**Kick-off: crawlspace inspection robot**

Home inspectors and pest-control firms still send people crawling under houses. Our dealers want a four-wheeled crawlspace inspection robot that one person carries to the hatch, drives by radio and watches by video. Plan on 100 a year.

**Size and driving**
- It must pass a hatch 450 mm wide. Length is at most 500 mm, height 320 mm with the camera lowered, mass 7.5 kg.
- It does 0.9 m/s on level soil, turns on the spot between piers and runs 1.5 hours on a charge.
- It crosses fixed 75 mm drainpipes without stranding on its belly.

**Seeing**
- Full HD, 5x optical zoom and its own light.
- The view turns 80° to either side and, at any heading, 30° up and 35° down. Eye height changes by 45 mm while parked, to look over a pipe or under a beam.
- The camera end has 0.1 kg to spare for a rangefinder.

**Abuse**
- Mud, drips, splashes and 50 mm of standing water. Dealers want to spot water inside without opening the robot.
- A stuck robot is hauled out backwards with 190 N. The camera takes a 45 N sideways push, about where the robot skids away.

**Must fit**
- The dealers' charger: 12.6 V, 2 A, 5.5 x 2.1 mm plug. The battery must be replaceable.
- An optional scanner on top: 62 mm opening, four M3 screws on a 51 mm square.
- A place for the dealer's name.

**Money and shop**
Parts and labour should stay near 1,500 dollars, so that dealers can sell at about 4,000. We are a sheet-metal shop with a small machining corner. No part may need more than 1,000 dollars of tooling, and two people do all the assembly.

## Design

**What the ground asks of it**

1. **Wheel loads.** At the 7.5 kg limit the robot weighs 74 N, or 18.4 N a wheel, and 37 N when two wheels carry it. With a grip of 0.7 on 85 mm radius tyres, a wheel can use 18.4 x 0.7 x 0.085 = 1.1 N m before it slips.

2. **Steering by speed difference.** Steered axles need linkages and can't turn on the spot. Running the two sides at different speeds can. With axles 272 mm apart and tyres 317 mm apart, the scrub asks 18.4 x 0.7 x 136 / 158.5 = 11 N at each tyre, or 0.94 N m.

3. **Four brushed 12 V gearmotors.** Each gives 1.0 N m rated and 2.5 N m at stall, so a climb briefly uses the reserve. At 0.5 N m they turn 120 rpm, which is 1.07 m/s. Brushless drives would be lighter, but the cost aim rules them out. It also picks bought 1/8 scale truck wheels, whose 17 mm hexagon sets the end of our hub.

**Not hanging on a pipe**

4. **A belly that folds.** The floor is 72 mm up at the middle, so a 75 mm pipe touches it. A rigid chassis would see-saw there with an axle in the air. A hinge across the belly lets the nose droop up to 20°. The middle can then rise 136 x tan 10° = 24 mm with all four tyres down. Weight keeps the fold shut as long as the wheels start and brake at no more than 1 N m. Two 6 mm pins in arc slots, 53 mm from the hinge axis, stop it both ways.

5. **Driven belts under the sides.** A skid plate is cheaper but only drags. Instead a 28-tooth pulley on each wheel hub drives a 16-tooth roller near the fold through a 15 mm wide belt, whose back runs 3 to 5 mm below the belly. Two weak points stay open: the belt moves at about a quarter of tyre speed (22.3 / 85), and between front and rear rollers a pipe can touch the bare hinge.

6. **Wheels on their own bearings.** The tyre's middle is 86 mm from the gearbox face. On the 6 mm motor shaft, 37 N would make 3.2 N m and about 150 MPa, and the gearbox would carry it all. So a turned housing holds two 15 x 24 x 5 bearings 25 mm apart and a lip seal, and reaches out into the wheel. The motor shaft only turns the hub.

**A camera that looks round, up and over**

7. **One servo type, three times.** Pan, tilt and lift all use a 40 x 20 mm waterproof servo, 2.5 N m at stall and taken as 0.8 N m continuous. It holds a commanded angle without a separate sensor and costs little.

8. **Pan on a 25 x 37 x 7 bearing.** With the head raised, a 45 N push acts 163 mm above this bearing and makes 7.3 N m, too much for a servo spline. An acetal ring under the turntable catches the disc if it tips.

9. **Tilt in a U-shaped arm.** One leg sits on the servo horn, the other on a small bearing. Laid flat, the raised head with its 0.1 kg payload asks about 0.36 x 9.81 x 0.14 = 0.49 N m, and the arm and lift servo add roughly 0.13 N m.

10. **Lift by rack and pinion.** A lead screw would need another kind of motor and position sensing. An 18-tooth, module 1.5 pinion moves the head 50 mm in 50 / 84.8 = 0.59 turn, or 212°, within the servo's 270°. It gives 0.8 / 0.0135 = 59 N before friction, taken as 50 N, for a 3.5 N head.

11. **Software keeps the head off the body.** At any pan and lift it may lean 36° back and 40° forward. Straight ahead, with the lift clear of the nose, it gets 45° back and 90° forward. The lamp reaches to the front of the camera box, yet at 40° forward with the lift down its front edge is still 196 mm up, over tyres 170 mm high. Mechanical stops for every combination would cost view, so a wrong command can make the head touch. That stays open: the controller must cut off a servo that stalls, and how is to be worked out.

**Power, boards and leads**

12. **Battery.** The 12.6 V charger means three lithium-ion cells in series. Driving draws about 5 A, so 8 Ah lasts 1.6 hours. With four hood screws out, the pack is unplugged, its two straps opened, and it lifts out through the tray by a ribbon.

13. **Boards.** A controller, a motor driver in each half, and a bought router. Motor plugs differ from supply plugs, so the battery can't be put on a motor output. The main switch cuts every drive. There is no separate stop button or wheel brake. So the controller stops the wheels once 0.3 s pass without a drive command, in which the robot goes 1.07 x 0.3 = 0.32 m. The switch sits on the rear wall between the handle's legs, because on the side plate a hand would reach for it beside the left rear tyre.

14. **Leads.** One 9 mm loom runs to the head and is tied behind both its grommets. Its outside loop is 210 mm long, against 190 mm asked by pan, tilt and lift. Leads to the front half cross the fold in slack loops.

**Keeping water out, and seeing it**

15. **Folded covers.** A moulded shell is outside the tooling limit. The hood is one folded sheet with sealed corners, and its smoked side panes show water on the boards, though not on the floor under their tray. So each pan has a window at its low end, where water gathers, with a clear pane glued over it from inside. The hood's roof has the scanner opening, blanked by a plate. Its front facet is left plain for a dealer's name to be cut, with a pane behind. The fold stays open underneath and at the sides, because a bellows would be one more wearing part. That limits wading to the belly.

**How 100 a year gets made**

- **Chassis, covers, arm and brackets:** 5052 aluminium, 1.5 to 3 mm, laser-cut, most of it bent. Shapes must unfold flat, with reliefs at bend ends. One front side plate serves both sides, and so does one side pane.
- **Tilt servo cradle and pan servo plate:** steel, because the servo screws thread straight into 2.5 and 2 mm sheet.
- **Housings, hubs, pulleys, pan ring and pan hub:** 6061, turned, then milled or drilled as needed. Bearing seats are cut from as few chuckings as possible.
- **Belly rollers:** acetal, turned and milled.
- **Handle, camera box, cover, lens hood, lamp housing and ranger holder:** PA12, printed in powder, which needs no tool.
- **Tyre foams:** 16 a robot, enough to pay for a steel-rule die.
- **Bought:** motors, servos, wheels, belts, bearings, hinge, battery, router, camera and ultrasonic ranger.

**Assembly**

1. Press in the clinch hardware, glue in the floor panes and rivet the two floor pans to the hinge.
2. Fit the front driver, handle, battery cradle, battery and bulkhead.
3. Build four side units on the bench: plate, housing, hub, motor, roller and belt. Screw them on.
4. Fit the tray with its boards, then antennas, switch and charge socket.
5. Build the deck with pan, arm, lift and head, and fit it with four screws.
6. Plug in the battery, then fit the hood and wheels.

**Check against the brief**

| Target | Verdict |
|---|---|
| Hatch 450 mm | Met: about 400 over the tyres |
| Length 500, height 320 mm | Met: 443 over tyres and antennas; 288 to the lamp, lift down |
| 7.5 kg | Met on paper: about 6.9, to be weighed |
| One person carries it, drives by radio, watches by video | One handle for about 6.9 kg; the router's range under a house is to be tested |
| 0.9 m/s | Met on paper at 12 V: 1.07 at 0.5 N m. Missed below (101 + 30) / 150 x 12 = 10.5 V, late in the charge. The torque on soil is to be measured; if it is that high, the motor must be a faster one with no less torque, which turning needs |
| Turn on the spot | To be tested: 0.94 of the rated 1.0 N m, before belt drag; the controller allows up to 2.5 N m for a second, then about 1. If turns ask more for longer, that limit or the motor must change |
| 1.5 h | 1.6 h worked out; to be tested, with little left for an ageing pack: a tenth down, it gives 1.4 h. Either the pack grows or dealers are asked whether that will do |
| 75 mm pipe | To be tested: it depends on grip. If the bare hinge hangs on the pipe, it needs a slide strip |
| Full HD, 5x zoom, light | Picture and zoom met by the bought camera. Light to be tested for brightness. The LEDs sit level with the camera box's front: 48 mm further back, the box would shade what lies more than about 11° below them. The lamp's own rim does so only beyond about 52° |
| View 80° aside, 30° up, 35° down | Met: 90, 36 and 40 |
| Eye height 45 mm | Met: 50 |
| 0.1 kg payload | Met on paper with the payload at the camera box's middle: about 0.6 of 0.8 N m at the tilt servo; the loom's drag is to be tested |
| 50 mm water | Met standing: pans 64 up, fold gap 72. Mud, drips and splashes to be tested at the open fold, which may need a flap; the ranger isn't sealed and must give way to a type that is |
| Water seen from outside | Met: the hood's panes show drips on the boards, and the floor panes show a puddle from about 3 mm deep, seen from below with the robot lifted level and the panes wiped |
| 190 N haul | To be tested: 190 x 51 / (2 x 24) = 202 N on each upper handle insert. With the front wheels stuck, the pull also opens the fold onto its stop pins |
| 45 N on the camera | Missed as a holding load: with the head turned aside it puts 45 x 0.14 = 6.3 N m on the tilt servo. Straight ahead but leaned 90° forward, the raised head is 154 mm from the pan axis, which puts 45 x 0.154 = 6.9 N m on the pan servo. Both stall at 2.5 N m and give way. Each needs a sprung coupling that yields below that, but above the 0.6 N m the head's weight asks, and swings the head back. Room for the couplings is to be checked; the arm bracket, and the head's knock against a tyre, are to be tested |
| Charger, scanner mount, replaceable battery | Met: 5.5 x 2.1 mm socket and 12.6 V pack; 62 mm opening, four M3 holes on a 51 mm square; the pack lifts out with the hood off |
| Dealer's name | Place kept; lettering to be laid out |
| 1,500 dollars | Not costed; parts and labour are to be priced before release. Folded sheet, brushed motors, truck wheels and one servo type serve it |
| 1,000 dollars of tooling a part | Not costed. No part needs a mould; the foams take a steel-rule die |
| Assembly by two people | To be tested on the first robots |

The model that follows doesn't have the two sprung couplings or a sealed ranger yet, and release waits for them.

design.py (build123d, millimetres) builds the pieces and their assembly, and ends with product, the parts list, where each made piece names the folder of its shop programs. Its other words: bodies: what moves as one, the first standing still; joins: how the copies of a body hold; joints: a tree, each at 0 in the pose drawn; stops: copies that meet at the end of a range; couples: gears, screws, belts and cables; rolls: how it runs on the floor; cables: drawn only; order: each copy with the way it comes from, and how far; show: about six seconds of the product at work; along: threaded on before the wire is fixed; yearly: how many are made in a year; spec: the ratings, loads, sizes and flows of such a product; drives: what moves each axis; tools: tool points with their payload. Part 1 of 4:

FILE: design.py
"""Hellcat crawlspace inspection robot: x forward, y left, z up, the origin on the floor midway between the axles."""

from functools import cache
from math import acos, atan2, cos, degrees, hypot, pi, radians, sin, sqrt, tan

from build123d import *


X, Y, Z = Vector(1, 0, 0), Vector(0, 1, 0), Vector(0, 0, 1)
SIDES = (-1, 1)  # right, left
ENDS = (1, -1)  # front, rear
ON_BASE = (Align.CENTER, Align.CENTER, Align.MIN)
UNDER_TOP = (Align.CENTER, Align.CENTER, Align.MAX)

# Sheet and holes
PLATE, SKIN, PANE = 2, 1.5, 2
CLEAR_M25, CLEAR_M3, CLEAR_M4, RIVET_HOLE = 2.7, 3.4, 4.5, 3.1
CLINCH_HOLE, STUD_HOLE = 4.2, 3  # self-clinching M3 nuts and standoffs; M3 studs
SINK_M3 = 6.72  # ISO 10642 M3 head
SMALL_PILOT, SMALL_CLEAR, TINY_PILOT = 1.7, 2.4, 1.3  # 2.2 and 1.7 tapping screws
BEARING_GRIP, COMPOUND_GAP = 0.01, 0.02  # on the diameter: pressed rings, and rings set in retaining compound
DOWEL_FIT, SLIDE_PLAY, SIDE_PLAY = 0.02, 0.05, 0.25  # reamed under for a press and over for a slip fit; play of the lift's rack in its slot, and between its washers

# Wheels
AXLE_X, AXLE_Z, TYRE_Y = 136, 85, 158.5
TREAD_PITCHES, LUG_HEIGHT, SPOKES = 16, 3.4, 8
CROWN = [(81.5, 0), (81.2, 12), (79.8, 23), (77, 31), (70, 38.3), (58, 40.5), (44, 33.5)]  # radius, distance from the middle
RIM_BORE, RIM_SEAT, RIM_LIP, RIM_HALF = 39.5, 41.5, 44, 33.5
WHEEL_HEX, WHEEL_BORE, HEX_FROM, HEX_TO = 17, 12.2, 163, 171  # 17 mm hexagon and centre bore of 1/8 scale truck wheels
RIM_BACK, RIM_SCREW_SEAT, WHEEL_WASHER = 17, 20, (5.3, 15, 1.2)
FOAM_D, FOAM_BORE, FOAM_T, FOAM_RINGS = 156, 80.5, 12, 4  # firm rings in each tyre, stretched over the rim

# Chassis
HALF = 97  # over the side plates
INSIDE = HALF - PLATE
BELLY_Z, BELLY_SLOPE = 72, 3
CHIN_X, WALL_X = 146, 170  # the floor turns up at 45 degrees into the end wall
FRONT_WALL_TOP, REAR_WALL_TOP = 127, 176
SEAM_GAP, SEAM_KNEE_Z, SEAM_R1, SEAM_R2 = 0.6, 97, 13, 9.5
HINGE_SCREW, BRACE_SCREW = (12, 83), (36, 112)
FLOOR_SCREWS = [(70, 79), (98, 79)]
FRONT_WALL_SCREWS, REAR_WALL_SCREWS = [(159.8, 115)], [(159.8, 122), (159.8, 136)]
SADDLE_Y, SADDLE_Z = 25, 99
SWITCH_AT, JACK_AT, SWITCH_TABS, SWITCH_DEPTH = (22, 148), (-34, 149), 7, 17.1  # the switch in y and z on the rear wall, the jack in x and z on the left side
FLOOR_WINDOW, FLOOR_WINDOW_X, FLOOR_PANE_LAP = (16, 50), 129.5, 6  # at the low end of each pan, measured along the floor

# Fold: a continuous hinge across the belly and two slotted stops
FOLD_Z, FOLD_ANGLE = 72.5, 20
HINGE_LENGTH, HINGE_LEAF, KNUCKLE_R, KNUCKLES = 176, 20, 2.5, 11
RIVET_X, RIVET_YS = 13, (-66, -22, 22, 66)
STOP_R, STOP_ANGLE = 53, 45
BULKHEAD_X, BULKHEAD_Z = -47, (93, 119)
PIN_D, PIN_HEAD, PIN_HEAD_T, PIN_PLAY = 6, 15, 1.5, 1.2  # the hinge alone guides the fold: the pins touch only the ends of their slots

# Covers
COVER_GAP = 0.3  # for the bends' scatter and two coats of powder
COVER = HALF + COVER_GAP + SKIN
HOOD_REAR, HOOD_FRONT, EAVE_Z = -WALL_X - COVER_GAP - SKIN, 26.5, 180
ROOF_REAR, ROOF_FRONT, ROOF_HALF, ROOF_Z = -145, -36, 44, 202.5
HOOD_SKIRT_Z, LOBE_Z, LOBE_X, LOBE_R = 163, 127.5, 12.5, 95
HIP_GAP, SEALER_SINK = 0.65, 0.05  # each facet stops short of the hip, and the seam is filled with sealer
HOOD_SCREW, HOOD_REAR_SCREW = (-64, 168), (82, 169)
PORT_X, PORT_D, PORT_SCREWS, ROOF_PLATE_T, ROOF_DIMPLE = -91, 62, 51, 3, (2, 0.8)  # mount of the optional laser scanner
SIDE_WINDOW = [(-138, 53.5), (-154.5, 84), (-2, 84), (-39, 53.5)]  # in plan
SIDE_WINDOW_SCREWS = [(-143, 50), (-161.5, 88.5), (7, 88.5), (-37, 50)]
BADGE_SCREW = (8, 64.5)
DECK_Z, DECK_SKIRT_Z = 139, 118.5
RAMP_FOOT, RAMP_TOP, RAMP_TONGUE, RAMP_ANGLE = 68, 27.2, 19, 36
APRON_X = -14  # the ramp runs on under the hood so far that the fold never bares the boards
RAMP_WINDOW = [(35.5, 86), (51.5, 86), (62, 35)]  # in plan, one half
RAMP_SCREW, GROMMET_AT, GROMMET_HOLE, GROMMET_LIP = (43.5, 90.3), (47, -40), 15, 1.8
CREASE_X, NOSE_X, NOSE_Z = 152.5, 186.5, 125.5
LIP_Z, EAR_Z, EAR_Y = 116, 86, 41
DECK_SCREWS = [(41.5, 135.5), (140, 126.5)]
GASKET = (7, 186, 5)  # foam strip between deck and front wall
RANGER_Y, RANGER_Z, CAN_D, CAN_PITCH, CAN_HEIGHT = -71, 105.5, 16, 26, 12  # HC-SR04 ranger
RANGER_HOLES, HOLDER_DEPTH, HOLDER_SCREW_X, HOLDER_SCREW_Y = (41, 16.6), 10.2, 178.5, 13
RANGER_PLUG, RANGER_PLUG_RISE, RANGER_NOTCH = (10.2, 2.5, 16.5), 8.5, (14, 110)  # its header and plug reach back through a notch in the front wall
HANDLE_X, HANDLE_HALF, HANDLE_Z, HANDLE_LEG_Y, HANDLE_SCREW_ZS = (-218, -197), 72, (165, 175), 55, (127, 143)
HANDLE_FOOT_Z = (119, 148)
ANTENNA_Y, ANTENNA_Z, SMA_HOLE = 66, 156, 6.5  # SMA bulkhead jacks, 1/4-36

# Wheel drive, as distances from the middle plane
GEARBOX_D, SHAFT_OFFSET, MOTOR_CIRCLE, MOTOR_LENGTH, MOTOR_HOLE_DEPTH = 37, 7, 31, 70, 4  # 37D gearmotor; its screws may go in 3 at most
SHAFT_D, SHAFT_FLAT, SHAFT_LENGTH, BOSS_D, BOSS_LENGTH = 6, 2.5, 22, 12, 6
MOTOR_Y, MOTOR_PLATE_T = 72.5, 5
HOUSING_Y = MOTOR_Y + MOTOR_PLATE_T
HOUSING_R, HOUSING_EAR, HOUSING_BORE, HOUSING_RELIEF, SPIGOT_D = 15.5, 4.5, 21, 24.5, 28
HOUSING_SCREWS = [(26, 8), (12, 25), (-12, 25), (-26, 8)]
DOWELS, DOWEL_D, DOWEL_LENGTH = [(side * 18.5, 15.5) for side in SIDES], 3, 8
DOWEL_SLOT = (DOWEL_D + 1, DOWEL_D + 2 * DOWEL_FIT)  # length and width; it lies in line with both dowels, so that their distance is free
WHEEL_BEARING, END_BEARING_Y, MAIN_BEARING_Y, SEAL = (15, 24, 5), 95, 120, (17, 24, 5)  # two 6802-2RS and a lip seal
SEAL_Y = MAIN_BEARING_Y + WHEEL_BEARING[2]
SPIGOT_TO = SEAL_Y + SEAL[2]
SNAP_RING, SNAP_GROOVE = (14.4, 17.9, 1.2), 1.3  # SW 15
HUB_FROM, HUB_SHOULDER_Y, HUB_SHANK_D, HUB_BAR_D, HUB_PILOT_D = 78.8, 140, 19.6, 20, 12
HUB_SEAT_D, HUB_HEX, HUB_TO = SEAL[0], WHEEL_HEX - 0.1, TYRE_Y + RIM_SCREW_SEAT - 0.2
HUB_BORE_DEPTH, HUB_FLAT, HUB_FLAT_WIDTH, HUB_THREAD_DEPTH, SET_SCREW_YS, KEY_HOLE = 19, 7.7, 6.5, 14, (83, 90), 4.5

# Belly rollers: HTD 5M belt, 61 teeth, 15 wide. Its back runs 3 to 5 below the belly, and stands proud of both flanges
BELT_PITCH, BELT_TEETH, BELT_WIDTH, PULLEY_TEETH, ROLLER_TEETH = 5, 61, 15, 28, 16
PITCH_LINE, BELT_BACK = 0.57, 1.1  # from the pulley's tips to the cords, and from there to the belt's back
ROLLER_X, ROLLER_Z, ROLLER_FLANGE_D, PULLEY_FLANGE_D = 39.2, 79, 26.5, 45.5
BELT_DIP = degrees(atan2(AXLE_Z - ROLLER_Z, AXLE_X - ROLLER_X))
PULLEY_Y, PULLEY_WIDTH, FLANGE_T, GROOVE_WIDTH, GROOVE_DEPTH = 99.7, 17.4, 1, 3.3, 2.2
PULLEY_LENGTH, PULLEY_BOSS_D, PULLEY_BOSS_LENGTH, PULLEY_SKIRT_D = HUB_SHOULDER_Y - PULLEY_Y, 27, 7, 31
PULLEY_CUP = [(34, 14), (SPIGOT_D + 0.6, SPIGOT_TO + 0.5 - PULLEY_Y)]  # bores and their depths
ROLLER_SEAT, ROLLER_BORE = 9.94, 8.5  # the acetal grips the bearings and is shut in between them
ROLLER_BEARING, ROLLER_SPACER_D, AXLE_HEX, AXLE_THREAD_LENGTH, AXLE_TAP_DEPTH = (5, 10, 4), 6.5, 10, 8, 7  # MR105
AXLE_JOURNAL, AXLE_RELIEF, AXLE_STEP = 4.99, (3.8, 1.6), 0.6
NUT_PLATE_T, NUT_PLATE_R, NUT_PLATE_FOOT = 6, 5.5, (14, 6.2)

# Standard servo, 40 x 20, with a round 25-tooth horn; heights from the top of its flange
SERVO_BODY, SERVO_NOSE, SERVO_HOLES, SERVO_FLANGE_T = (40, 20), 10, (48, 10), 3
SPLINE_D, SPLINE_TOP, HORN_TOP, HORN_D, HORN_CIRCLE = 5.9, 14, 16, 20, 14

# Pan
PAN_X, DISC_D, DISC_Z = 107, 78, 140
PAN_BEARING, PAN_BEARING_Z = (25, 37, 7), 129  # 6805-2RS
RING_D, RING_BORE, RING_PILOT, RING_PILOT_T, RING_CIRCLE = 56, 33, 38, 1.2, 48
RING_HEIGHT = DECK_Z - SKIN - PAN_BEARING_Z
PAN_HUB_D, PAN_HUB_FLANGE, PAN_HUB_BORE, HORN_SEAT_D, PAN_STANDOFF = 28, 2, 7, HORN_D + 0.1, 12
SLIDE_RING = (25.4, 76, 0.6)  # under the turntable, which it catches under a knock; the powder coats take up half of the gap that is left

# Arm
TILT_X, TILT_Z = 120.5, 155
ARM_HALF, ARM_WIDTH, ARM_TOP, BRACKET_T = 30, 24, 215, 2.5
ARM_HOLES = (13.5, 20, 29)  # spare holes above the pivot
IDLER_BEARING, IDLER_SEAT = (3, 8, 4), 7.99  # F693, pressed in
IDLER_SHIM = (3.1, 6, 0.5)  # DIN 988; it spans the clinch nut's hole
CRADLE_X, CRADLE_WALL_Y, CRADLE_TOP = (72, 90, 143), -26.5, 166.5

# What the controller lets the head do. At any pan and lift it keeps to TILT_PANNED, 5 clear of hood and tyres;
# it takes the rest of TILT_RANGE only within PAN_AHEAD of straight ahead and with the lift above LIFT_CLEAR, clear of the nose
PAN_RANGE, TILT_RANGE, TILT_PANNED, PAN_AHEAD, LIFT_CLEAR = (-90, 90), (-45, 90), (-36, 40), 2, -10

# Lift
MODULE, PINION_TEETH, BACKLASH, PINION_HUB_D, PINION_BORE, PINION_HOLE = 1.5, 18, 0.15, 19, 6.5, 3.1
PINION_X, PINION_Z, LIFT_RANGE = 92, 240, (-18, 32)
RACK_Y, RACK_T, RACK_BACK, RACK_Z, RACK_GAPS = 30.5, 5, 123.5, (184.5, 286), range(-8, 10)
FLAG_X, FLAG_Z, HEAD_SCREWS = 160, 244, [(141, 253), (141, 275), (154, 264)]
GUIDE_X, GUIDE_ZS, SLIDE_WASHER = 116, (224, 260), (PIN_D + 0.1, PIN_HEAD, 0.5)  # the rack runs between acetal washers
PIN_LENGTH = RACK_T + 2 * SLIDE_WASHER[2] + SIDE_PLAY
MAST_Y, MAST_T, MAST_REAR, MAST_Z = RACK_Y + RACK_T + SLIDE_WASHER[2], 3, 76, (181, 222, 280)
MAST_SCREW_X, MAST_SCREW_ZS, LIFT_STANDOFF = 128, (187, 204), 18

# Head
HEAD_X, HEAD_HALF, HEAD_Z, HEAD_WALL, HEAD_COVER_T = (88, 186), 27, (239, 287), 2.5, 2
LENS_Z = sum(HEAD_Z) / 2
LENS_RING_D, LENS_TUBE_D, LENS_BORE, LENS_SPIGOT_D, GLASS_D = 46, 30, 24, 34, 28
COVER_SCREWS, LOOM_AT, LOOM_D, LOOM_GRIP = (44, 39), (102, -9.5), 9, 0.4
SHELF_X, SHELF_HALF, SHELF_SCREWS = (98, 136), 26, [(119, side * 21.5) for side in SIDES]
HEAD_LEG_X, HEAD_LEG_TOP, HEAD_PAD_T = 130, 282, 7.5
LAMP_LEAD_HOLE, LAMP_LEAD_COLLAR, WEEP_X = 8, (11, 3), 180
ZOOM_SEAT = 1.5  # depth of the screws' heads in the floor
ZOOM_X, ZOOM_SIZE, ZOOM_SCREWS = (121, 179), (36, 38), [(x, y) for x in (131, 169) for y in (-12, 12)]
LAMP_X, LAMP_HALF, LAMP_REAR_HALF, LAMP_HEIGHT, LAMP_SCREW_X, LAMP_SCREW_Y = (95, 166, 192), 29, 25.5, 19, 108, 21.5
LAMP_LENS, LAMP_BOARD, LAMP_BOARD_X, LAMP_BOARD_HOLES = (55, 15), (50, 12), 184.5, 43  # the LEDs lie level with the front of the camera box, which would shade them further back

# Battery and boards, measured along the floors
BATTERY, BATTERY_X, BATTERY_R, PAD_T, PAD_Y, PAD_WIDTH = (50, 140, 45), -80, 4, 10, 52, 30
STRAP_Y, STRAP_WIDTH, RIBBON_WIDTH, RIBBON_T, RIBBON_LOOP = 22, 20, 15, 0.5, 22
BATTERY_RIVETS = [(BATTERY_X + x, side * PAD_Y) for x in (-13, 13) for side in SIDES]
TRAY_X, TRAY_HALF, TRAY_STANDOFF = (-161, 20), 88, 55
TRAY_POSTS = [(x, y) for x in (-96, -28) for y in (-78, 78)]
TRAY_GROMMET_AT = (-137, -2)
BOARD_T, BOARD_STANDOFF = 1.6, 8
CONTROLLER, CONTROLLER_AT = (64, 130), (-16, 0)
DRIVER, REAR_DRIVER_AT, FRONT_DRIVER_AT = (44, 66), (-136, -47), (48, 0)
ROUTER, ROUTER_AT = (44, 70), (-136, 45)
BOARD_HOLE, BOARD_MARGIN = 3.2, 4
CONTROLLER_PLUGS = {"battery": (-22, 23.5), "switch": (-14, 56), "charge": (4, 58), "router": (-27, 4), "rear power": (-25, -18), "rear signal": (-27, -41),
                    "front power": (25, 45), "front signal": (27, 26), "pan": (26, 4), "tilt": (26, -8), "lift": (26, -20), "head": (26, -34), "ranger": (27, -48)}
DRIVER_PLUGS = {"power": (-15, 20), "signal": (-17, -8), "right motor": (15, -8), "left motor": (15, 8), "right encoder": (17, -19), "left encoder": (17, 19)}
PLUG_HEIGHT, MOTOR_PLUG_HEIGHT = 11, 14  # above the board; the motors' plugs are JST NV


# ---------------------------------------------------------------- places and shared features


def at(point, axis=Z, across=None):
    """A place whose z runs along axis."""
    axis = Vector(axis).normalized()
    return Plane(point, across or (Y if abs(axis.X) > 0.99 else X - axis * axis.X), axis).location


def side_plane(y):
    """Upright and lengthwise at y: its sketches are in x and z, and it extrudes to the right."""
    return Plane.XZ.offset(-y)


def polar(r, angle):
    return r * cos(radians(angle)), r * sin(radians(angle))


def ring_of(diameter, count, start=0):
    return [polar(diameter / 2, start + 360 * k / count) for k in range(count)]


def board_holes(size, centre=(0, 0)):
    return [(centre[0] + i * (size[0] / 2 - BOARD_MARGIN), centre[1] + j * (size[1] / 2 - BOARD_MARGIN)) for i in SIDES for j in SIDES]


def belly(x):
    return BELLY_Z - abs(x) * tan(radians(BELLY_SLOPE))


def floor(end):
    """The underside of the front or rear floor."""
    return Pos(0, 0, BELLY_Z) * Rot(0, end * BELLY_SLOPE, 0)


def turned(outline, mode=Mode.ADD):
    """Revolves (radius, z) corners about z."""
    revolve(Face(Wire.make_polygon([(r, 0, z) for r, z in outline])), Axis.Z, mode=mode)


def pierce(places, diameter, depth):
    """Holes that go in at each place, against its z."""
    with Locations(*places):
        Cylinder(diameter / 2, depth, align=UNDER_TOP, mode=Mode.SUBTRACT)


def flat(corners, outward, t, mode=Mode.ADD):
    """A flat of sheet, given by the corners of its outer face."""
    extrude(Face(Wire.make_polygon(corners)), t, dir=-Vector(outward), mode=mode)


def bend(a, b, out1, out2, t, relief=(0, 0)):
    """Turns the sharp edge a-b between two flats into a bend of inside radius t, with a relief at either end."""
    a, b, n1, n2 = Vector(a), Vector(b), Vector(out1).normalized(), Vector(out2).normalized()
    way, length, middle = (b - a).normalized(), (b - a).length, (n1 + n2).normalized()
    centre = a - middle * (2 * t / middle.dot(n1))
    tip = centre + middle * (2.2 * t / middle.dot(n1))
    back1, back2 = ((p * p.dot(q) - q).normalized() * (t / 2) for p, q in ((n1, n2), (n2, n1)))
    slot = [centre, centre + back1, centre + back1 + n1 * 2.2 * t, tip, centre + back2 + n2 * 2.2 * t, centre + back2]
    for start, width in ((-relief[0], relief[0]), (length, relief[1])):
        if width:
            extrude(Face(Wire.make_polygon([p + way * start for p in slot])), width, dir=way, mode=Mode.SUBTRACT)
    extrude(Face(Wire.make_polygon([centre, centre + n1 * 2.2 * t, tip, centre + n2 * 2.2 * t])), length, dir=way, mode=Mode.SUBTRACT)
    arcs = [Edge.make_three_point_arc(*(centre + n * r for n in (n1, middle, n2))) for r in (t, 2 * t)]
    ends = [Edge.make_line(centre + n * t, centre + n * 2 * t) for n in (n1, n2)]
    extrude(Face(Wire(arcs + ends)), length, dir=way)


def facet(a, b, c):
    """The upward plane through three corners."""
    normal = (Vector(b) - Vector(a)).cross(Vector(c) - Vector(a)).normalized()
    return Plane(a, z_dir=normal if normal.Z > 0 else -normal)


def onto(plane, x, y):
    """The point of a sloping plane over (x, y)."""
    n, o = plane.z_dir, plane.origin
    return Vector(x, y, o.Z - (n.X * (x - o.X) + n.Y * (y - o.Y)) / n.Z)


def hood_side(side):
    return facet((0, side * ROOF_HALF, ROOF_Z), (1, side * ROOF_HALF, ROOF_Z), (0, side * COVER, EAVE_Z))


HOOD_NOSE = facet((ROOF_FRONT, 0, ROOF_Z), (ROOF_FRONT, 1, ROOF_Z), (HOOD_FRONT, 0, EAVE_Z))
HOOD_TAIL = facet((ROOF_REAR, 0, ROOF_Z), (ROOF_REAR, 1, ROOF_Z), (HOOD_REAR, 0, EAVE_Z))
RAMP = Plane((RAMP_FOOT, 0, DECK_Z), z_dir=(sin(radians(RAMP_ANGLE)), 0, cos(radians(RAMP_ANGLE))))
CHAMFER = facet((CREASE_X, 0, DECK_Z), (CREASE_X, 1, DECK_Z), (NOSE_X, 0, NOSE_Z))
CHIN_TOP = belly(CHIN_X) + WALL_X - CHIN_X
STOP_PIN = (polar(STOP_R, STOP_ANGLE)[0], FOLD_Z + polar(STOP_R, STOP_ANGLE)[1])
PORT_HOLES = [(PORT_X + i * PORT_SCREWS / 2, j * PORT_SCREWS / 2) for i in SIDES for j in SIDES]
SERVO_SCREWS = [(SERVO_NOSE - SERVO_BODY[0] / 2 + i * SERVO_HOLES[0] / 2, j * SERVO_HOLES[1] / 2) for i in SIDES for j in SIDES]
MOTOR_SCREWS = [(x, y + SHAFT_OFFSET) for x, y in ring_of(MOTOR_CIRCLE, 6)]
RING_STUDS = ring_of(RING_CIRCLE, 4, 45)
HORN_HOLES = ring_of(HORN_CIRCLE, 4)
PAN_SERVO = Pos(PAN_X, 0, PAN_BEARING_Z - HORN_TOP)
TILT_SERVO = at((TILT_X, ARM_HALF - BRACKET_T - HORN_TOP, TILT_Z), Y)
LIFT_SERVO = at((PINION_X, MAST_Y + LIFT_STANDOFF, PINION_Z), -Y, -Z)
TRAY = floor(-1) * Pos(0, 0, PLATE + TRAY_STANDOFF)
CONTROLLER_PLACE, ROUTER_PLACE = (TRAY * Pos(*spot, BOARD_STANDOFF) for spot in (CONTROLLER_AT, ROUTER_AT))
DRIVER_PLACES = [floor(1) * Pos(*FRONT_DRIVER_AT, BOARD_STANDOFF), TRAY * Pos(*REAR_DRIVER_AT, BOARD_STANDOFF) * Rot(0, 0, 180)]
LOOM_GROMMET = at(onto(RAMP, *GROMMET_AT) - RAMP.z_dir * SKIN, RAMP.z_dir)
HEAD_GROMMET = at((*LOOM_AT, HEAD_Z[0]), -Z)
RANGER_PLACE = at((NOSE_X - SKIN - HOLDER_DEPTH, RANGER_Y, RANGER_Z), X)
TIE_BASE = Pos(PAN_X, -6, TILT_Z + SERVO_BODY[1] / 2)


# ---------------------------------------------------------------- chassis


def seam(shift):
    """The S-shaped parting of the side plates, from the belly upward, moved forward by shift."""
    r1, r2 = SEAM_R1 - shift, SEAM_R2 + shift
    waist = (SEAM_R1, SEAM_KNEE_Z + r1)
    with BuildLine() as line:
        Line((shift, belly(shift)), (shift, SEAM_KNEE_Z))
        RadiusArc((shift, SEAM_KNEE_Z), waist, r1)
        RadiusArc(waist, (SEAM_R1 + r2, SEAM_KNEE_Z + SEAM_R1 + SEAM_R2), -r2)
    return line.line


def side_plate(end, outline, clearance, clinch):
    """A side plate, flat, in x and z of the robot, with the holes of its wheel drive."""
    shift = end * SEAM_GAP / 2
    with BuildSketch() as plate:
        with BuildLine():
            add(seam(shift))
            Polyline((SEAM_R1 + SEAM_R2 + shift, SEAM_KNEE_Z + SEAM_R1 + SEAM_R2), *outline, (end * CHIN_X, belly(CHIN_X)), (shift, belly(shift)))
        make_face()
        fillet(plate.vertices().sort_by_distance((0, BELLY_Z, 0))[0], 4)
        with Locations((end * AXLE_X, AXLE_Z)):
            Circle(SPIGOT_D / 2 + 0.1, mode=Mode.SUBTRACT)
            with Locations(*HOUSING_SCREWS):
                Circle(CLEAR_M4 / 2, mode=Mode.SUBTRACT)
        with Locations((end * ROLLER_X, ROLLER_Z)):
            SlotOverall(8, 5.2, mode=Mode.SUBTRACT)  # sets the belt's tension
        with Locations(*clearance):
            Circle(CLEAR_M3 / 2, mode=Mode.SUBTRACT)
        with Locations(*clinch):
            Circle(CLINCH_HOLE / 2, mode=Mode.SUBTRACT)
    return plate.sketch


def make_front_side_plate():
    step_z, step_x, nose = DECK_SKIRT_Z + 3, HOOD_FRONT + 1, NOSE_X - SKIN - 0.3
    top = [(step_x, onto(RAMP, step_x, 0).Z - 4.2), (RAMP_FOOT - 1, DECK_Z - 3.4), (CREASE_X, DECK_Z - 3.4), (nose, NOSE_Z - 3.4)]
    outline = [(SEAM_R1 + SEAM_R2 + SEAM_GAP / 2, step_z), (step_x, step_z), *top, (nose, EAR_Z), (WALL_X - CHIN_TOP + EAR_Z, EAR_Z)]
    with BuildPart() as plate:
        extrude(side_plate(1, outline, [HINGE_SCREW, STOP_PIN, *FLOOR_SCREWS, *FRONT_WALL_SCREWS], DECK_SCREWS), PLATE)
    return plate.part


def rear_side_plate():
    outline = [(SEAM_R1 + SEAM_R2 - SEAM_GAP / 2, REAR_WALL_TOP), (-WALL_X, REAR_WALL_TOP), (-WALL_X, CHIN_TOP)]
    return side_plate(-1, outline, [(-x, z) for x, z in (HINGE_SCREW, BRACE_SCREW, *FLOOR_SCREWS, *REAR_WALL_SCREWS)], [HOOD_SCREW])


def make_right_rear_side_plate():
    with BuildPart() as plate:
        extrude(rear_side_plate(), PLATE)
    return plate.part


def make_left_rear_side_plate():
    with BuildPart() as plate:
        extrude(rear_side_plate(), PLATE)
        with BuildSketch():
            with Locations(JACK_AT):
                Circle(4.1)  # M8 charge socket
        extrude(amount=PLATE, mode=Mode.SUBTRACT)
    return plate.part


def floor_pan(end, wall_top, hinge_tab, wall_screws):
    """Floor, chin and end wall in one sheet, with tabs for the side plates."""
    down, chin_out = Vector(-end * sin(radians(BELLY_SLOPE)), 0, -cos(radians(BELLY_SLOPE))), Vector(end, 0, -1).normalized()
    section = [(KNUCKLE_R + 0.7, belly(KNUCKLE_R + 0.7)), (CHIN_X, belly(CHIN_X)), (WALL_X, CHIN_TOP), (WALL_X, wall_top)]
    point = lambda x, y, z: Vector(end * x, y, z)
    low_x, high_x = FLOOR_SCREWS[0][0] - 9, FLOOR_SCREWS[1][0] + 8
    floor_tab = [(low_x, belly(low_x)), (high_x, belly(high_x)), (high_x, FLOOR_SCREWS[0][1] + 6), (low_x, FLOOR_SCREWS[0][1] + 6)]
    low_z, high_z, reach = wall_screws[0][1] - 5, wall_screws[-1][1] + 5, wall_screws[0][0] - 4.8
    wall_tab = [(WALL_X, low_z), (WALL_X, high_z), (reach, high_z), (reach, low_z)]
    with BuildPart() as pan:
        for (p, q), out in zip(zip(section, section[1:]), (down, chin_out, X * end)):
            flat([point(p[0], -INSIDE, p[1]), point(q[0], -INSIDE, q[1]), point(q[0], INSIDE, q[1]), point(p[0], INSIDE, p[1])], out, PLATE)
        for (x, z), outs in zip(section[1:3], ((down, chin_out), (chin_out, X * end))):
            bend(point(x, -INSIDE, z), point(x, INSIDE, z), *outs, PLATE)
        for side in SIDES:
            for tab, out in ((hinge_tab, down), (floor_tab, down), (wall_tab, X * end)):
                corners = [point(x, side * INSIDE, z) for x, z in tab]
                flat(corners, Y * side, PLATE)
                bend(corners[0], corners[1], out, Y * side, PLATE, (PLATE, PLATE))
        pierce([at(point(x, side * INSIDE, z), Y * side) for x, z in FLOOR_SCREWS + wall_screws for side in SIDES], CLINCH_HOLE, PLATE)
        pierce([floor(end) * Pos(end * RIVET_X, y, PLATE) for y in RIVET_YS], RIVET_HOLE, PLATE)
        with Locations(floor(end) * Pos(end * FLOOR_WINDOW_X, 0, PLATE)):
            Box(*FLOOR_WINDOW, PLATE, align=UNDER_TOP, mode=Mode.SUBTRACT)
    return pan.part


def tab_foot(x0, x1):
    return [(x0, belly(x0)), (x1, belly(x1))]


def make_front_pan():
    tab_x, tab_top = KNUCKLE_R + 0.7, HINGE_SCREW[1] + 6
    with BuildPart() as pan:
        add(floor_pan(1, FRONT_WALL_TOP, [*tab_foot(tab_x + 0.5, 27), (27, tab_top), (tab_x + 1.5, tab_top)], FRONT_WALL_SCREWS))
        pierce([at((HINGE_SCREW[0], side * INSIDE, HINGE_SCREW[1]), Y * side) for side in SIDES], CLINCH_HOLE, PLATE)
        pierce([floor(1) * Pos(x, y, PLATE) for x, y in board_holes(DRIVER, FRONT_DRIVER_AT)], CLINCH_HOLE, PLATE)
        pierce([at((WALL_X, side * SADDLE_Y, SADDLE_Z), X) for side in SIDES], CLEAR_M3, PLATE)
        with BuildSketch(Plane((WALL_X, RANGER_Y, FRONT_WALL_TOP), Y, X)):
            RectangleRounded(RANGER_NOTCH[0], 2 * (FRONT_WALL_TOP - RANGER_NOTCH[1]), 2)  # the ranger comes down into it with its plug on
        extrude(amount=-PLATE, mode=Mode.SUBTRACT)
    return pan.part


def make_rear_pan():
    tab_x, (brace_x, brace_z) = KNUCKLE_R + 0.7, BRACE_SCREW
    gusset = [(27, 92), (brace_x + 6, brace_z - 8), (brace_x + 6, brace_z + 7), (brace_x - 7, brace_z + 7), (tab_x + 1.5, HINGE_SCREW[1] + 6)]
    on_wall = lambda y, z: [at((-WALL_X, side * y, z), -X) for side in SIDES]
    with BuildPart() as pan:
        add(floor_pan(-1, REAR_WALL_TOP, [*tab_foot(tab_x + 0.5, 27), *gusset], REAR_WALL_SCREWS))
        pierce([at((-x, side * INSIDE, z), Y * side) for x, z in (HINGE_SCREW, BRACE_SCREW) for side in SIDES], CLEAR_M3, PLATE)
        pierce([floor(-1) * Pos(x, y, PLATE) for x, y in TRAY_POSTS], STUD_HOLE, PLATE)
        pierce([floor(-1) * Pos(x, y, PLATE) for x, y in BATTERY_RIVETS], RIVET_HOLE, PLATE)
        pierce([place for z in HANDLE_SCREW_ZS for place in on_wall(HANDLE_LEG_Y, z)], CLEAR_M4, PLATE)
        pierce(on_wall(ANTENNA_Y, ANTENNA_Z), SMA_HOLE, PLATE)
        pierce(on_wall(*HOOD_REAR_SCREW), CLINCH_HOLE, PLATE)
        with Locations(at((-WALL_X, *SWITCH_AT), -X, Y)):
            Box(19.2, 12.9, PLATE, align=UNDER_TOP, mode=Mode.SUBTRACT)  # 19 x 13 rocker switch
    return pan.part


def make_floor_pane():
    """Lies inside a pan over the window at its low end, and shows water from below."""
    with BuildPart() as window:
        with BuildSketch():
            RectangleRounded(FLOOR_WINDOW[0] + 2 * FLOOR_PANE_LAP, FLOOR_WINDOW[1] + 2 * FLOOR_PANE_LAP, 2)
        extrude(amount=PANE)
    return window.part


def make_bulkhead():
    """Ties the rear side plates together; its flanges reach into the front half and end the fold"""
    half, (low, high) = INSIDE - PLATE, BULKHEAD_Z
    short = degrees(PIN_PLAY / 2 / STOP_R)
    with BuildPart() as bulkhead:
        flat([(BULKHEAD_X, y, z) for y, z in ((-half, low), (half, low), (half, high), (-half, high))], -X, PLATE)
        for side in SIDES:
            with BuildSketch(side_plane(side * half)) as flange:
                Polygon((BULKHEAD_X, low), (-30, low), (-18, 77.5), (-6, 77.5), (-6, 91), (42, 91), (48, 86), (57, 90), (57, 101), (42, high), (BULKHEAD_X, high), align=None)
                fillet(flange.vertices().filter_by_position(Axis.X, -40, 60), 3)
                SlotArc(Edge.make_circle(STOP_R, Plane((0, FOLD_Z, 0)), STOP_ANGLE - FOLD_ANGLE + short, STOP_ANGLE - short), PIN_D + PIN_PLAY, mode=Mode.SUBTRACT)
                with Locations(*[(-x, z) for x, z in (HINGE_SCREW, BRACE_SCREW)]):
                    Circle(CLINCH_HOLE / 2, mode=Mode.SUBTRACT)
            extrude(amount=side * PLATE)
            bend((BULKHEAD_X, side * half, low), (BULKHEAD_X, side * half, high), -X, Y * side, PLATE)
    return bulkhead.part


def make_guide_pin():
    """Headed pin, tapped M3: two end the fold and two guide the rack"""
    top = PIN_LENGTH + PIN_HEAD_T
    with BuildPart() as pin:
        turned([(1.5, 0), (PIN_D / 2 - 0.3, 0), (PIN_D / 2, 0.3), (PIN_D / 2, PIN_LENGTH), (PIN_HEAD / 2, PIN_LENGTH), (PIN_HEAD / 2, top), (1.5, top)])
    return pin.part


def make_handle():
    (rear, front), (low, high), (foot_low, foot_high) = HANDLE_X, HANDLE_Z, HANDLE_FOOT_Z
    with BuildPart() as handle:
        with BuildSketch(Plane.XY.offset(low)):
            with Locations(((rear + front) / 2, 0)):
                RectangleRounded(front - rear, 2 * HANDLE_HALF, 5)
        extrude(amount=high - low)
        fillet(handle.edges().group_by(Axis.Z)[-1] + handle.edges().group_by(Axis.Z)[0], 2.5)
        with Locations(((rear + front) / 2, 0, high)):
            with GridLocations(1, 9, 1, 13):
                Box(12, 3, 2, mode=Mode.SUBTRACT)  # grip grooves
        with BuildSketch(side_plane(0)) as leg:
            with BuildLine():
                Polyline((-WALL_X - 14, foot_high), (-WALL_X, foot_high), (-WALL_X, foot_low), (front, foot_low + 6))
                RadiusArc((front, foot_low + 6), (rear + 4, low + 2), 60)
                Polyline((rear + 4, low + 2), (front - 3, low + 2), (front - 3, foot_high + 12))
                RadiusArc((front - 3, foot_high + 12), (-WALL_X - 14, foot_high), -14)
            make_face()
        for side in SIDES:
            extrude(leg.sketch.moved(Pos(0, side * HANDLE_LEG_Y, 0)), 5.5, both=True)
        pierce([at((-WALL_X, side * HANDLE_LEG_Y, z), X) for side in SIDES for z in HANDLE_SCREW_ZS], 5, 10)  # M4 heat-set inserts
    return handle.part


# ---------------------------------------------------------------- covers


def hip(end, y, inset):
    """x of the hood's front or rear hip at y, moved into the side facet by inset."""
    top, eave = (ROOF_FRONT, HOOD_FRONT) if end > 0 else (ROOF_REAR, HOOD_REAR)
    slope = (eave - top) / (COVER - ROOF_HALF)
    return top + slope * (abs(y) - ROOF_HALF) - end * inset * hypot(1, slope)


def hood_wing(side):
    """A side facet with its window, and the skirt below it."""
    plane = hood_side(side)
    lobe_from = LOBE_X - sqrt(LOBE_R**2 - (LOBE_R - HOOD_SKIRT_Z + LOBE_Z) ** 2)
    with BuildPart() as wing:
        flat([onto(plane, hip(end, y, HIP_GAP), side * y) for end, y in ((1, ROOF_HALF), (1, COVER), (-1, COVER), (-1, ROOF_HALF))], plane.z_dir, SKIN)
        with BuildSketch(side_plane(side * COVER)) as skirt:
            with BuildLine():
                Polyline((LOBE_X, LOBE_Z), (HOOD_FRONT, LOBE_Z), (HOOD_FRONT, EAVE_Z), (HOOD_REAR, EAVE_Z), (HOOD_REAR, HOOD_SKIRT_Z), (lobe_from, HOOD_SKIRT_Z))
                RadiusArc((lobe_from, HOOD_SKIRT_Z), (LOBE_X, LOBE_Z), LOBE_R)
            make_face()
            fillet(skirt.vertices().sort_by_distance((HOOD_FRONT, LOBE_Z, 0))[0], 2)
        extrude(amount=side * SKIN)
        bend((HOOD_REAR + 3, side * COVER, EAVE_Z), (HOOD_FRONT - 4, side * COVER, EAVE_Z), plane.z_dir, Y * side, SKIN, (3.5, 4.5))
        flat([onto(plane, x, side * y) for x, y in SIDE_WINDOW], plane.z_dir, SKIN, Mode.SUBTRACT)
        pierce([at((HOOD_SCREW[0], side * COVER, HOOD_SCREW[1]), Y * side)], CLEAR_M3, SKIN)
    return wing.part


def make_hood():
    near, far = ROOF_HALF - HIP_GAP, COVER - HIP_GAP
    wings = [hood_wing(side) for side in SIDES]
    with BuildPart() as hood:
        flat([(x, y, ROOF_Z) for x, y in ((ROOF_REAR, -ROOF_HALF), (ROOF_FRONT, -ROOF_HALF), (ROOF_FRONT, ROOF_HALF), (ROOF_REAR, ROOF_HALF))], Z, SKIN)
        for plane, top, eave in ((HOOD_NOSE, ROOF_FRONT, HOOD_FRONT), (HOOD_TAIL, ROOF_REAR, HOOD_REAR)):
            flat([(top, -near, ROOF_Z), (eave, -far, EAVE_Z), (eave, far, EAVE_Z), (top, near, ROOF_Z)], plane.z_dir, SKIN)
            bend((top, 1.5 - ROOF_HALF, ROOF_Z), (top, ROOF_HALF - 1.5, ROOF_Z), Z, plane.z_dir, SKIN, (2, 2))
        flat([(HOOD_REAR, y, z) for y, z in ((-HALF + 0.3, EAVE_Z), (HALF - 0.3, EAVE_Z), (HALF - 0.3, HOOD_SKIRT_Z), (-HALF + 0.3, HOOD_SKIRT_Z))], -X, SKIN)
        bend((HOOD_REAR, 4.5 - COVER, EAVE_Z), (HOOD_REAR, COVER - 4.5, EAVE_Z), HOOD_TAIL.z_dir, -X, SKIN, (5, 5))
        add(wings)
        for side in SIDES:
            bend((ROOF_REAR + 1.5, side * ROOF_HALF, ROOF_Z), (ROOF_FRONT - 1.5, side * ROOF_HALF, ROOF_Z), Z, hood_side(side).z_dir, SKIN, (2, 2))
            pierce([at((HOOD_REAR, side * HOOD_REAR_SCREW[0], HOOD_REAR_SCREW[1]), -X)], CLEAR_M3, SKIN)
        pierce(hood_pane_screws(), CLEAR_M25, SKIN)
        pierce([(PORT_X, 0, ROOF_Z)], PORT_D, SKIN)
        pierce([(x, y, ROOF_Z) for x, y in PORT_HOLES], CLEAR_M3, SKIN)
    return hood.part


def hood_form(inset):
    """The hood as a closed block, whose faces lie inset under the sheet's outside."""
    low, beyond = HOOD_SKIRT_Z, onto(HOOD_NOSE, HOOD_FRONT + 20, 0)
    across = [(-COVER, low), (COVER, low), (COVER, EAVE_Z), (ROOF_HALF, ROOF_Z), (-ROOF_HALF, ROOF_Z), (-COVER, EAVE_Z)]
    along = [(HOOD_REAR, low), (beyond.X, low), (beyond.X, beyond.Z), (ROOF_FRONT, ROOF_Z), (ROOF_REAR, ROOF_Z), (HOOD_REAR, EAVE_Z)]
    with BuildPart() as form:
        for plane, corners, mode in ((Plane.YZ, across, Mode.ADD), (Plane.XZ, along, Mode.INTERSECT)):
            with BuildSketch(plane) as section:
                Polygon(*corners, align=None)
                fillet(section.vertices(), 2 * SKIN)
                offset(amount=-inset)
            extrude(amount=2 * COVER, both=True, mode=mode)
    return form.part


def make_hip_seam(hood, end, side):
    """Sealer that fills a hip and the bend reliefs at both its ends, wiped flush."""
    top, eave = (Vector(hip(end, y, 0), side * y) for y in (ROOF_HALF, COVER))
    with BuildPart() as sealer:
        with BuildSketch(Plane.XY.offset(EAVE_Z - 3 * SKIN)):
            SlotCenterPoint((top + eave) / 2, eave, 11)
            with Locations((HOOD_FRONT - 1, 0)):
                Rectangle(COVER, 3 * COVER, align=(Align.MIN, Align.CENTER), mode=Mode.SUBTRACT)
        extrude(amount=ROOF_Z - EAVE_Z + 4 * SKIN)
        add(hood_form(SEALER_SINK), mode=Mode.INTERSECT)
        add(hood_form(SKIN - SEALER_SINK), mode=Mode.SUBTRACT)
        add(hood, mode=Mode.SUBTRACT)
    return sealer.solids().sort_by(SortBy.VOLUME)[-1]


def hood_pane_screws():
    windows = [at(onto(hood_side(side), x, side * y), hood_side(side).z_dir) for side in SIDES for x, y in SIDE_WINDOW_SCREWS]
    return windows + [at(onto(HOOD_NOSE, BADGE_SCREW[0], side * BADGE_SCREW[1]), HOOD_NOSE.z_dir) for side in SIDES]


def ramp_pane_screws():
    return [at(onto(RAMP, RAMP_SCREW[0], side * RAMP_SCREW[1]), RAMP.z_dir) for side in SIDES]


def under(plane):
    """The place of a pane that lies against the inside of a facet."""
    return at(plane.origin - plane.z_dir * (SKIN + PANE), plane.z_dir)


def pane(plane, corners, holes):
    """A pane's outline and screw holes, given in plan."""
    laid = lambda spots: [tuple(Plane(under(plane)).to_local_coords(onto(plane, x, y)))[:2] for x, y in spots]
    with BuildSketch() as sketch:
        Polygon(*laid(corners), align=None)
        fillet(sketch.vertices(), 2)
        with Locations(*laid(holes)):
            Circle(CLEAR_M25 / 2, mode=Mode.SUBTRACT)
    return sketch.sketch


def make_side_pane():
    """Drawn for the left side; the right one is the same pane turned over."""
    top, low = ROOF_HALF + 2, HALF - 4.5
    with BuildPart() as window:
        extrude(pane(hood_side(1), [(hip(end, y, 1), y) for end, y in ((-1, top), (1, top), (1, low), (-1, low))], SIDE_WINDOW_SCREWS), PANE, dir=Z)
    return window.part


def make_badge_pane():
    x, y = BADGE_SCREW
    with BuildPart() as window:
        extrude(pane(HOOD_NOSE, [(x - 10, -y - 5), (x + 9, -y - 5), (x + 9, y + 5), (x - 10, y + 5)], [(x, -y), (x, y)]), PANE, dir=Z)
    return window.part


def make_ramp_pane():
    (x, y), top, low, half = RAMP_SCREW, RAMP_WINDOW[0][0] - 4, RAMP_WINDOW[2][0] + 3.5, INSIDE - 0.6
    with BuildPart() as window:
        extrude(pane(RAMP, [(top, -half), (low, -half), (low, half), (top, half)], [(x, -y), (x, y)]), PANE, dir=Z)
        pierce([under(RAMP).inverse() * LOOM_GROMMET], GROMMET_HOLE, PANE)
    return window.part


def make_roof_plate():
    """Blanks the mount of the optional laser scanner."""
    with BuildPart() as plate:
        with BuildSketch():
            RectangleRounded(PORT_D + 8, PORT_D + 8, 8)
            with GridLocations(PORT_SCREWS, PORT_SCREWS, 2, 2):
                Circle(CLEAR_M3 / 2, mode=Mode.SUBTRACT)
        extrude(amount=ROOF_PLATE_T)
        pierce([(0, 0, ROOF_PLATE_T)], *ROOF_DIMPLE)
    return plate.part

def make_ramp():
    tongue, skirt_rear = INSIDE - 1, HOOD_FRONT + 4
    half_outline = [(RAMP_FOOT, COVER), (RAMP_TOP, COVER), (RAMP_TOP, tongue), (RAMP_TONGUE, tongue)]
    with BuildPart() as ramp:
        flat([onto(RAMP, x, y) for x, y in half_outline] + [onto(RAMP, x, -y) for x, y in half_outline[::-1]], RAMP.z_dir, SKIN)
        crest = [onto(RAMP, RAMP_TONGUE, side * tongue) for side in SIDES]
        flat([*crest, *[(APRON_X, y, z) for _, y, z in crest[::-1]]], Z, SKIN)
        bend(*crest, RAMP.z_dir, Z, SKIN)
        for side in SIDES:
            top, foot = onto(RAMP, RAMP_TOP, side * COVER), onto(RAMP, RAMP_FOOT, side * COVER)
            skirt = [top, foot, (RAMP_FOOT, side * COVER, DECK_SKIRT_Z), (skirt_rear, side * COVER, DECK_SKIRT_Z), (skirt_rear, side * COVER, top.Z - 8)]
            flat(skirt, Y * side, SKIN)
            bend(onto(RAMP, skirt_rear + 1.5, side * COVER), foot, RAMP.z_dir, Y * side, SKIN, (8, 3))
            pierce([at((DECK_SCREWS[0][0], side * COVER, DECK_SCREWS[0][1]), Y * side)], CLEAR_M3, SKIN)
        flat([onto(RAMP, x, y) for x, y in RAMP_WINDOW] + [onto(RAMP, x, -y) for x, y in RAMP_WINDOW[::-1]], RAMP.z_dir, SKIN, Mode.SUBTRACT)
        pierce(ramp_pane_screws(), CLEAR_M25, SKIN)
    return ramp.part


def make_deck():
    back, nose_in = WALL_X + 0.5, NOSE_X - SKIN - 0.3
    across = lambda p, q: [(p[0], -COVER, p[1]), (q[0], -COVER, q[1]), (q[0], COVER, q[1]), (p[0], COVER, p[1])]
    nose = [(COVER, NOSE_Z), (COVER, LIP_Z + 2), (HALF, LIP_Z + 2), (HALF, EAR_Z), (EAR_Y, EAR_Z), (EAR_Y, LIP_Z)]
    with BuildPart() as deck:
        flat(across((RAMP_FOOT, DECK_Z), (CREASE_X, DECK_Z)), Z, SKIN)
        flat(across((CREASE_X, DECK_Z), (NOSE_X, NOSE_Z)), CHAMFER.z_dir, SKIN)
        flat([(NOSE_X, y, z) for y, z in nose] + [(NOSE_X, -y, z) for y, z in nose[::-1]], X, SKIN)
        bend((NOSE_X, -COVER, NOSE_Z), (NOSE_X, COVER, NOSE_Z), CHAMFER.z_dir, X, SKIN)
        bend((CREASE_X, 2.5 * SKIN - COVER, DECK_Z), (CREASE_X, COVER - 2.5 * SKIN, DECK_Z), Z, CHAMFER.z_dir, SKIN, (4, 4))
        for side in SIDES:
            y, bend_to, sole_in, sole_out = side * COVER, CREASE_X - 1.5, side * (EAR_Y + 3.5), side * (INSIDE - 0.5)
            skirt = [(RAMP_FOOT, DECK_Z), (bend_to, DECK_Z), (bend_to, DECK_Z - 3.8), (CREASE_X + 4, DECK_Z - 3.8), (nose_in, NOSE_Z - 2.2), (nose_in, DECK_SKIRT_Z), (RAMP_FOOT, DECK_SKIRT_Z)]
            flat([(x, y, z) for x, z in skirt], Y * side, SKIN)
            bend((RAMP_FOOT, y, DECK_Z), (bend_to, y, DECK_Z), Z, Y * side, SKIN, (0, 1))
            flat([(x, side * EAR_Y, z) for x, z in ((NOSE_X, EAR_Z + 3), (NOSE_X, LIP_Z - 1.5), (back, LIP_Z - 1.5), (back, EAR_Z), (NOSE_X - 4, EAR_Z), (NOSE_X - 4, EAR_Z + 3))], -Y * side, SKIN)
            flat([(NOSE_X, sole_in, EAR_Z), (NOSE_X, sole_out, EAR_Z), (back, sole_out, EAR_Z), (back, sole_in, EAR_Z)], -Z, SKIN)
            bend((NOSE_X, side * EAR_Y, EAR_Z + 3.5), (NOSE_X, side * EAR_Y, LIP_Z - 1.5), X, -Y * side, SKIN, (3.5, 1.5))
            bend((NOSE_X, sole_in, EAR_Z), (NOSE_X, sole_out, EAR_Z), X, -Z, SKIN, (3.5, 3))
            pierce([at((DECK_SCREWS[1][0], y, DECK_SCREWS[1][1]), Y * side)], CLEAR_M3, SKIN)
        pierce([at((NOSE_X, RANGER_Y + side * CAN_PITCH / 2, RANGER_Z), X) for side in SIDES], CAN_D + 0.4, SKIN)
        pierce(holder_screws(), SMALL_CLEAR, SKIN)
        pierce([(PAN_X, 0, DECK_Z)], RING_PILOT + 0.2, SKIN)
        pierce([(PAN_X + x, y, DECK_Z) for x, y in RING_STUDS], STUD_HOLE, SKIN)
    return deck.part


def make_gasket():
    with BuildPart() as gasket:
        Box(*GASKET, align=ON_BASE)
    return gasket.part


def holder_screws():
    return [at((HOLDER_SCREW_X, RANGER_Y + side * HOLDER_SCREW_Y, EAR_Z), -Z) for side in SIDES]


def ranger_screws():
    """Two opposite corners of the ranger's board, from behind."""
    x = NOSE_X - SKIN - HOLDER_DEPTH - BOARD_T
    return [at((x, RANGER_Y + side * RANGER_HOLES[0] / 2, RANGER_Z + side * RANGER_HOLES[1] / 2), -X) for side in SIDES]


def make_ranger_holder():
    """Stands in the right nose ear and carries the ranger"""
    front, low = NOSE_X - SKIN, EAR_Z + SKIN
    with BuildPart() as holder:
        with Locations((front - HOLDER_DEPTH / 2, RANGER_Y, low)):
            Box(HOLDER_DEPTH, 47, RANGER_Z + 11.5 - low, align=ON_BASE)
        chamfer(holder.edges().filter_by(Axis.Y).group_by(Axis.Z)[0].sort_by(Axis.X)[-1], 2)
        pierce([at((front, RANGER_Y + side * CAN_PITCH / 2, RANGER_Z), X) for side in SIDES], CAN_D + 0.4, HOLDER_DEPTH)
        with Locations(*[(front - HOLDER_DEPTH, RANGER_Y, RANGER_Z + way * 7) for way in SIDES]):
            Box(9, CAN_PITCH, 6, mode=Mode.SUBTRACT)  # room for the ranger's crystal and its header's pins
        pierce(holder_screws(), SMALL_PILOT, 8.5)
        pierce(ranger_screws(), TINY_PILOT, 8)
    return holder.part


# ---------------------------------------------------------------- wheel drive: z along the axle from the middle plane, y up


def housing_outline():
    with BuildSketch() as outline:
        with BuildLine():
            Polyline(*housing_corners(), close=True)
        make_face()
        fillet(outline.vertices().sort_by(Axis.Y)[0], HOUSING_R)
        fillet(outline.vertices().filter_by_position(Axis.Y, 0, 50), HOUSING_EAR)
    return outline.sketch


def housing_corners():
    """Sharp corners of the lines that touch the round bottom and the four ears."""
    circles = [(0, 0, HOUSING_R)] + [(x, y, HOUSING_EAR) for x, y in HOUSING_SCREWS]
    lines = []
    for (x0, y0, r0), (x1, y1, r1) in zip(circles, circles[1:] + circles[:1]):
        out = atan2(y1 - y0, x1 - x0) - acos((r0 - r1) / hypot(x1 - x0, y1 - y0))
        lines.append((cos(out), sin(out), x0 * cos(out) + y0 * sin(out) + r0))
    return [((c * e - b * f) / (a * e - b * d), (a * f - c * d) / (a * e - b * d)) for (a, b, c), (d, e, f) in zip(lines[-1:] + lines, lines)]


def housing_bores():
    """(radius, z) of the bores from the motor's end and from the wheel's end, each as far as its bearing's shoulder."""
    seat, shoulder, relief, inner = (WHEEL_BEARING[1] - BEARING_GRIP) / 2, HOUSING_BORE / 2, HOUSING_RELIEF / 2, END_BEARING_Y + WHEEL_BEARING[2]
    return ([(relief + 0.4, HOUSING_Y), (relief, HOUSING_Y + 0.4), (relief, END_BEARING_Y - 0.7), (seat, END_BEARING_Y), (seat, inner), (shoulder, inner)],
            [(seat + 0.4, SPIGOT_TO), (seat, SPIGOT_TO - 0.4), (seat, MAIN_BEARING_Y), (shoulder, MAIN_BEARING_Y)])


SPIGOT = [(SPIGOT_D / 2 - 0.4, SPIGOT_TO), (SPIGOT_D / 2, SPIGOT_TO - 0.4), (SPIGOT_D / 2, INSIDE)]


def make_bearing_housing():
    """Piloted in the side plate, it reaches out into the wheel. Its bearings sit either side of one shoulder, and take the wheel's load off the gearmotor"""
    inboard, outboard = housing_bores()
    with BuildPart() as housing:
        extrude(housing_outline().moved(Pos(0, 0, HOUSING_Y)), INSIDE - HOUSING_Y, dir=Z)
        turned([(0, SPIGOT_TO), *SPIGOT, (0, INSIDE)])
        turned([(0, HOUSING_Y), *inboard, *outboard[::-1], (0, SPIGOT_TO)], Mode.SUBTRACT)
        pierce([(x, y, INSIDE) for x, y in HOUSING_SCREWS], CLEAR_M4, INSIDE - HOUSING_Y)
        pierce([at((x, y, HOUSING_Y), -Z) for x, y in DOWELS], DOWEL_D - DOWEL_FIT, DOWEL_LENGTH / 2)
        pierce([at((0, 30, y), Y) for y in SET_SCREW_YS], KEY_HOLE, 25)  # the hub's set screws go in here
    return housing.part


def make_motor_plate():
    """Takes the 37D gearmotor's boss and six M3 screws; two dowels, one in a hole and one in a slot, centre it on the bearings"""
    with BuildPart() as plate:
        with BuildSketch():
            add(housing_outline())
            with Locations((0, SHAFT_OFFSET)):
                Circle(MOTOR_CIRCLE / 2 + 6)
            Circle((BOSS_D + DOWEL_FIT) / 2, mode=Mode.SUBTRACT)
            with Locations(DOWELS[0]):
                Circle((DOWEL_D + DOWEL_FIT) / 2, mode=Mode.SUBTRACT)
            with Locations(DOWELS[1]):
                SlotOverall(*DOWEL_SLOT, mode=Mode.SUBTRACT)
            with Locations(*HOUSING_SCREWS):
                Circle(2, mode=Mode.SUBTRACT)  # M4
        extrude(amount=MOTOR_PLATE_T)
        with Locations(*[(x, y, MOTOR_PLATE_T) for x, y in MOTOR_SCREWS]):
            CounterSinkHole(CLEAR_M3 / 2, SINK_M3 / 2, counter_sink_angle=90)
    return plate.part


def hub_outline():
    """(radius, z) from the motor's end outward."""
    journal, seat, shank, pilot = (d / 2 for d in (WHEEL_BEARING[0] - COMPOUND_GAP, HUB_SEAT_D - COMPOUND_GAP, HUB_SHANK_D, HUB_PILOT_D))
    return [(journal - 0.4, HUB_FROM), (journal, HUB_FROM + 0.7), (journal, SEAL_Y), (seat - 0.3, SEAL_Y), (seat, SEAL_Y + 0.7), (seat, HUB_SHOULDER_Y), (shank, HUB_SHOULDER_Y),
            (shank, HEX_TO - 0.5), (shank - 0.5, HEX_TO), (pilot, HEX_TO), (pilot, HUB_TO - 0.5), (pilot - 0.5, HUB_TO)]


PULLEY_SCREW_Y = HUB_SHOULDER_Y - PULLEY_BOSS_LENGTH / 2


def make_wheel_hub():
    """From the motor's shaft through bearings, seal and pulley to the wheel's hexagon; a shoulder and a snap ring hold it both ways"""
    with BuildPart() as hub:
        turned([(0, HUB_FROM), *hub_outline(), (0, HUB_TO)])
        add(tube(SNAP_RING[0], HUB_BAR_D, SNAP_GROOVE).moved(Pos(0, 0, END_BEARING_Y - SNAP_GROOVE)), mode=Mode.SUBTRACT)
        with BuildSketch(Plane.XY.offset(HEX_FROM - 2)):
            Circle(HUB_BAR_D)
            RegularPolygon(HUB_HEX / 2, 6, major_radius=False, mode=Mode.SUBTRACT)
        extrude(amount=HEX_TO - HEX_FROM + 2, mode=Mode.SUBTRACT)
        with Locations((0, HUB_FLAT + 2, PULLEY_SCREW_Y)):
            Box(HUB_SEAT_D, 4, HUB_FLAT_WIDTH, mode=Mode.SUBTRACT)
        pierce([at((0, 0, HUB_FROM), -Z)], SHAFT_D, HUB_BORE_DEPTH)
        pierce([at((0, WHEEL_BEARING[0] / 2, y), Y) for y in SET_SCREW_YS], 4, WHEEL_BEARING[0] / 2)  # M4
        pierce([(0, 0, HUB_TO)], 5, HUB_THREAD_DEPTH)  # M5
    return hub.part


def make_tyre_foam():
    """Firm enough for the robot's weight"""
    with BuildPart() as foam:
        add(tube(FOAM_BORE, FOAM_D, FOAM_T))
    return foam.part


def pitch_radius(teeth):
    return teeth * BELT_PITCH / (2 * pi)


def toothed_drum(teeth, start, flange_d, flange_z):
    """An HTD 5M pulley; its first groove lies at the angle start."""
    tip = pitch_radius(teeth) - PITCH_LINE
    with BuildPart() as drum:
        with BuildSketch():
            Circle(tip)
            with PolarLocations(tip, teeth, start):
                SlotOverall(2 * GROOVE_DEPTH, GROOVE_WIDTH, mode=Mode.SUBTRACT)
        extrude(amount=PULLEY_WIDTH)
        with Locations((0, 0, flange_z)):
            Cylinder(flange_d / 2, FLANGE_T, align=ON_BASE)
    return drum.part


PULLEY_SCREW = at((0, PULLEY_BOSS_D / 2, PULLEY_SCREW_Y - PULLEY_Y), Y)
PULLEY_SKIRT = [(PULLEY_BOSS_D / 2, PULLEY_LENGTH), (PULLEY_BOSS_D / 2, PULLEY_LENGTH - PULLEY_BOSS_LENGTH), (PULLEY_SKIRT_D / 2, PULLEY_LENGTH - PULLEY_BOSS_LENGTH), (PULLEY_SKIRT_D / 2, PULLEY_WIDTH)]


def make_drive_pulley():
    """A cup over the bearing housing, which keeps dirt from the seal; its flange is inboard, and a set screw in its boss bears on the hub's flat"""
    with BuildPart() as pulley:
        add(toothed_drum(PULLEY_TEETH, 0, PULLEY_FLANGE_D, 0))
        turned([(0, PULLEY_LENGTH), *PULLEY_SKIRT, (0, PULLEY_WIDTH)])
        for bore, depth in [*PULLEY_CUP, (HUB_SEAT_D, PULLEY_LENGTH)]:
            pierce([at((0, 0, 0), -Z)], bore, depth)
        pierce([PULLEY_SCREW], 4, PULLEY_BOSS_D / 2)  # M4
    return pulley.part
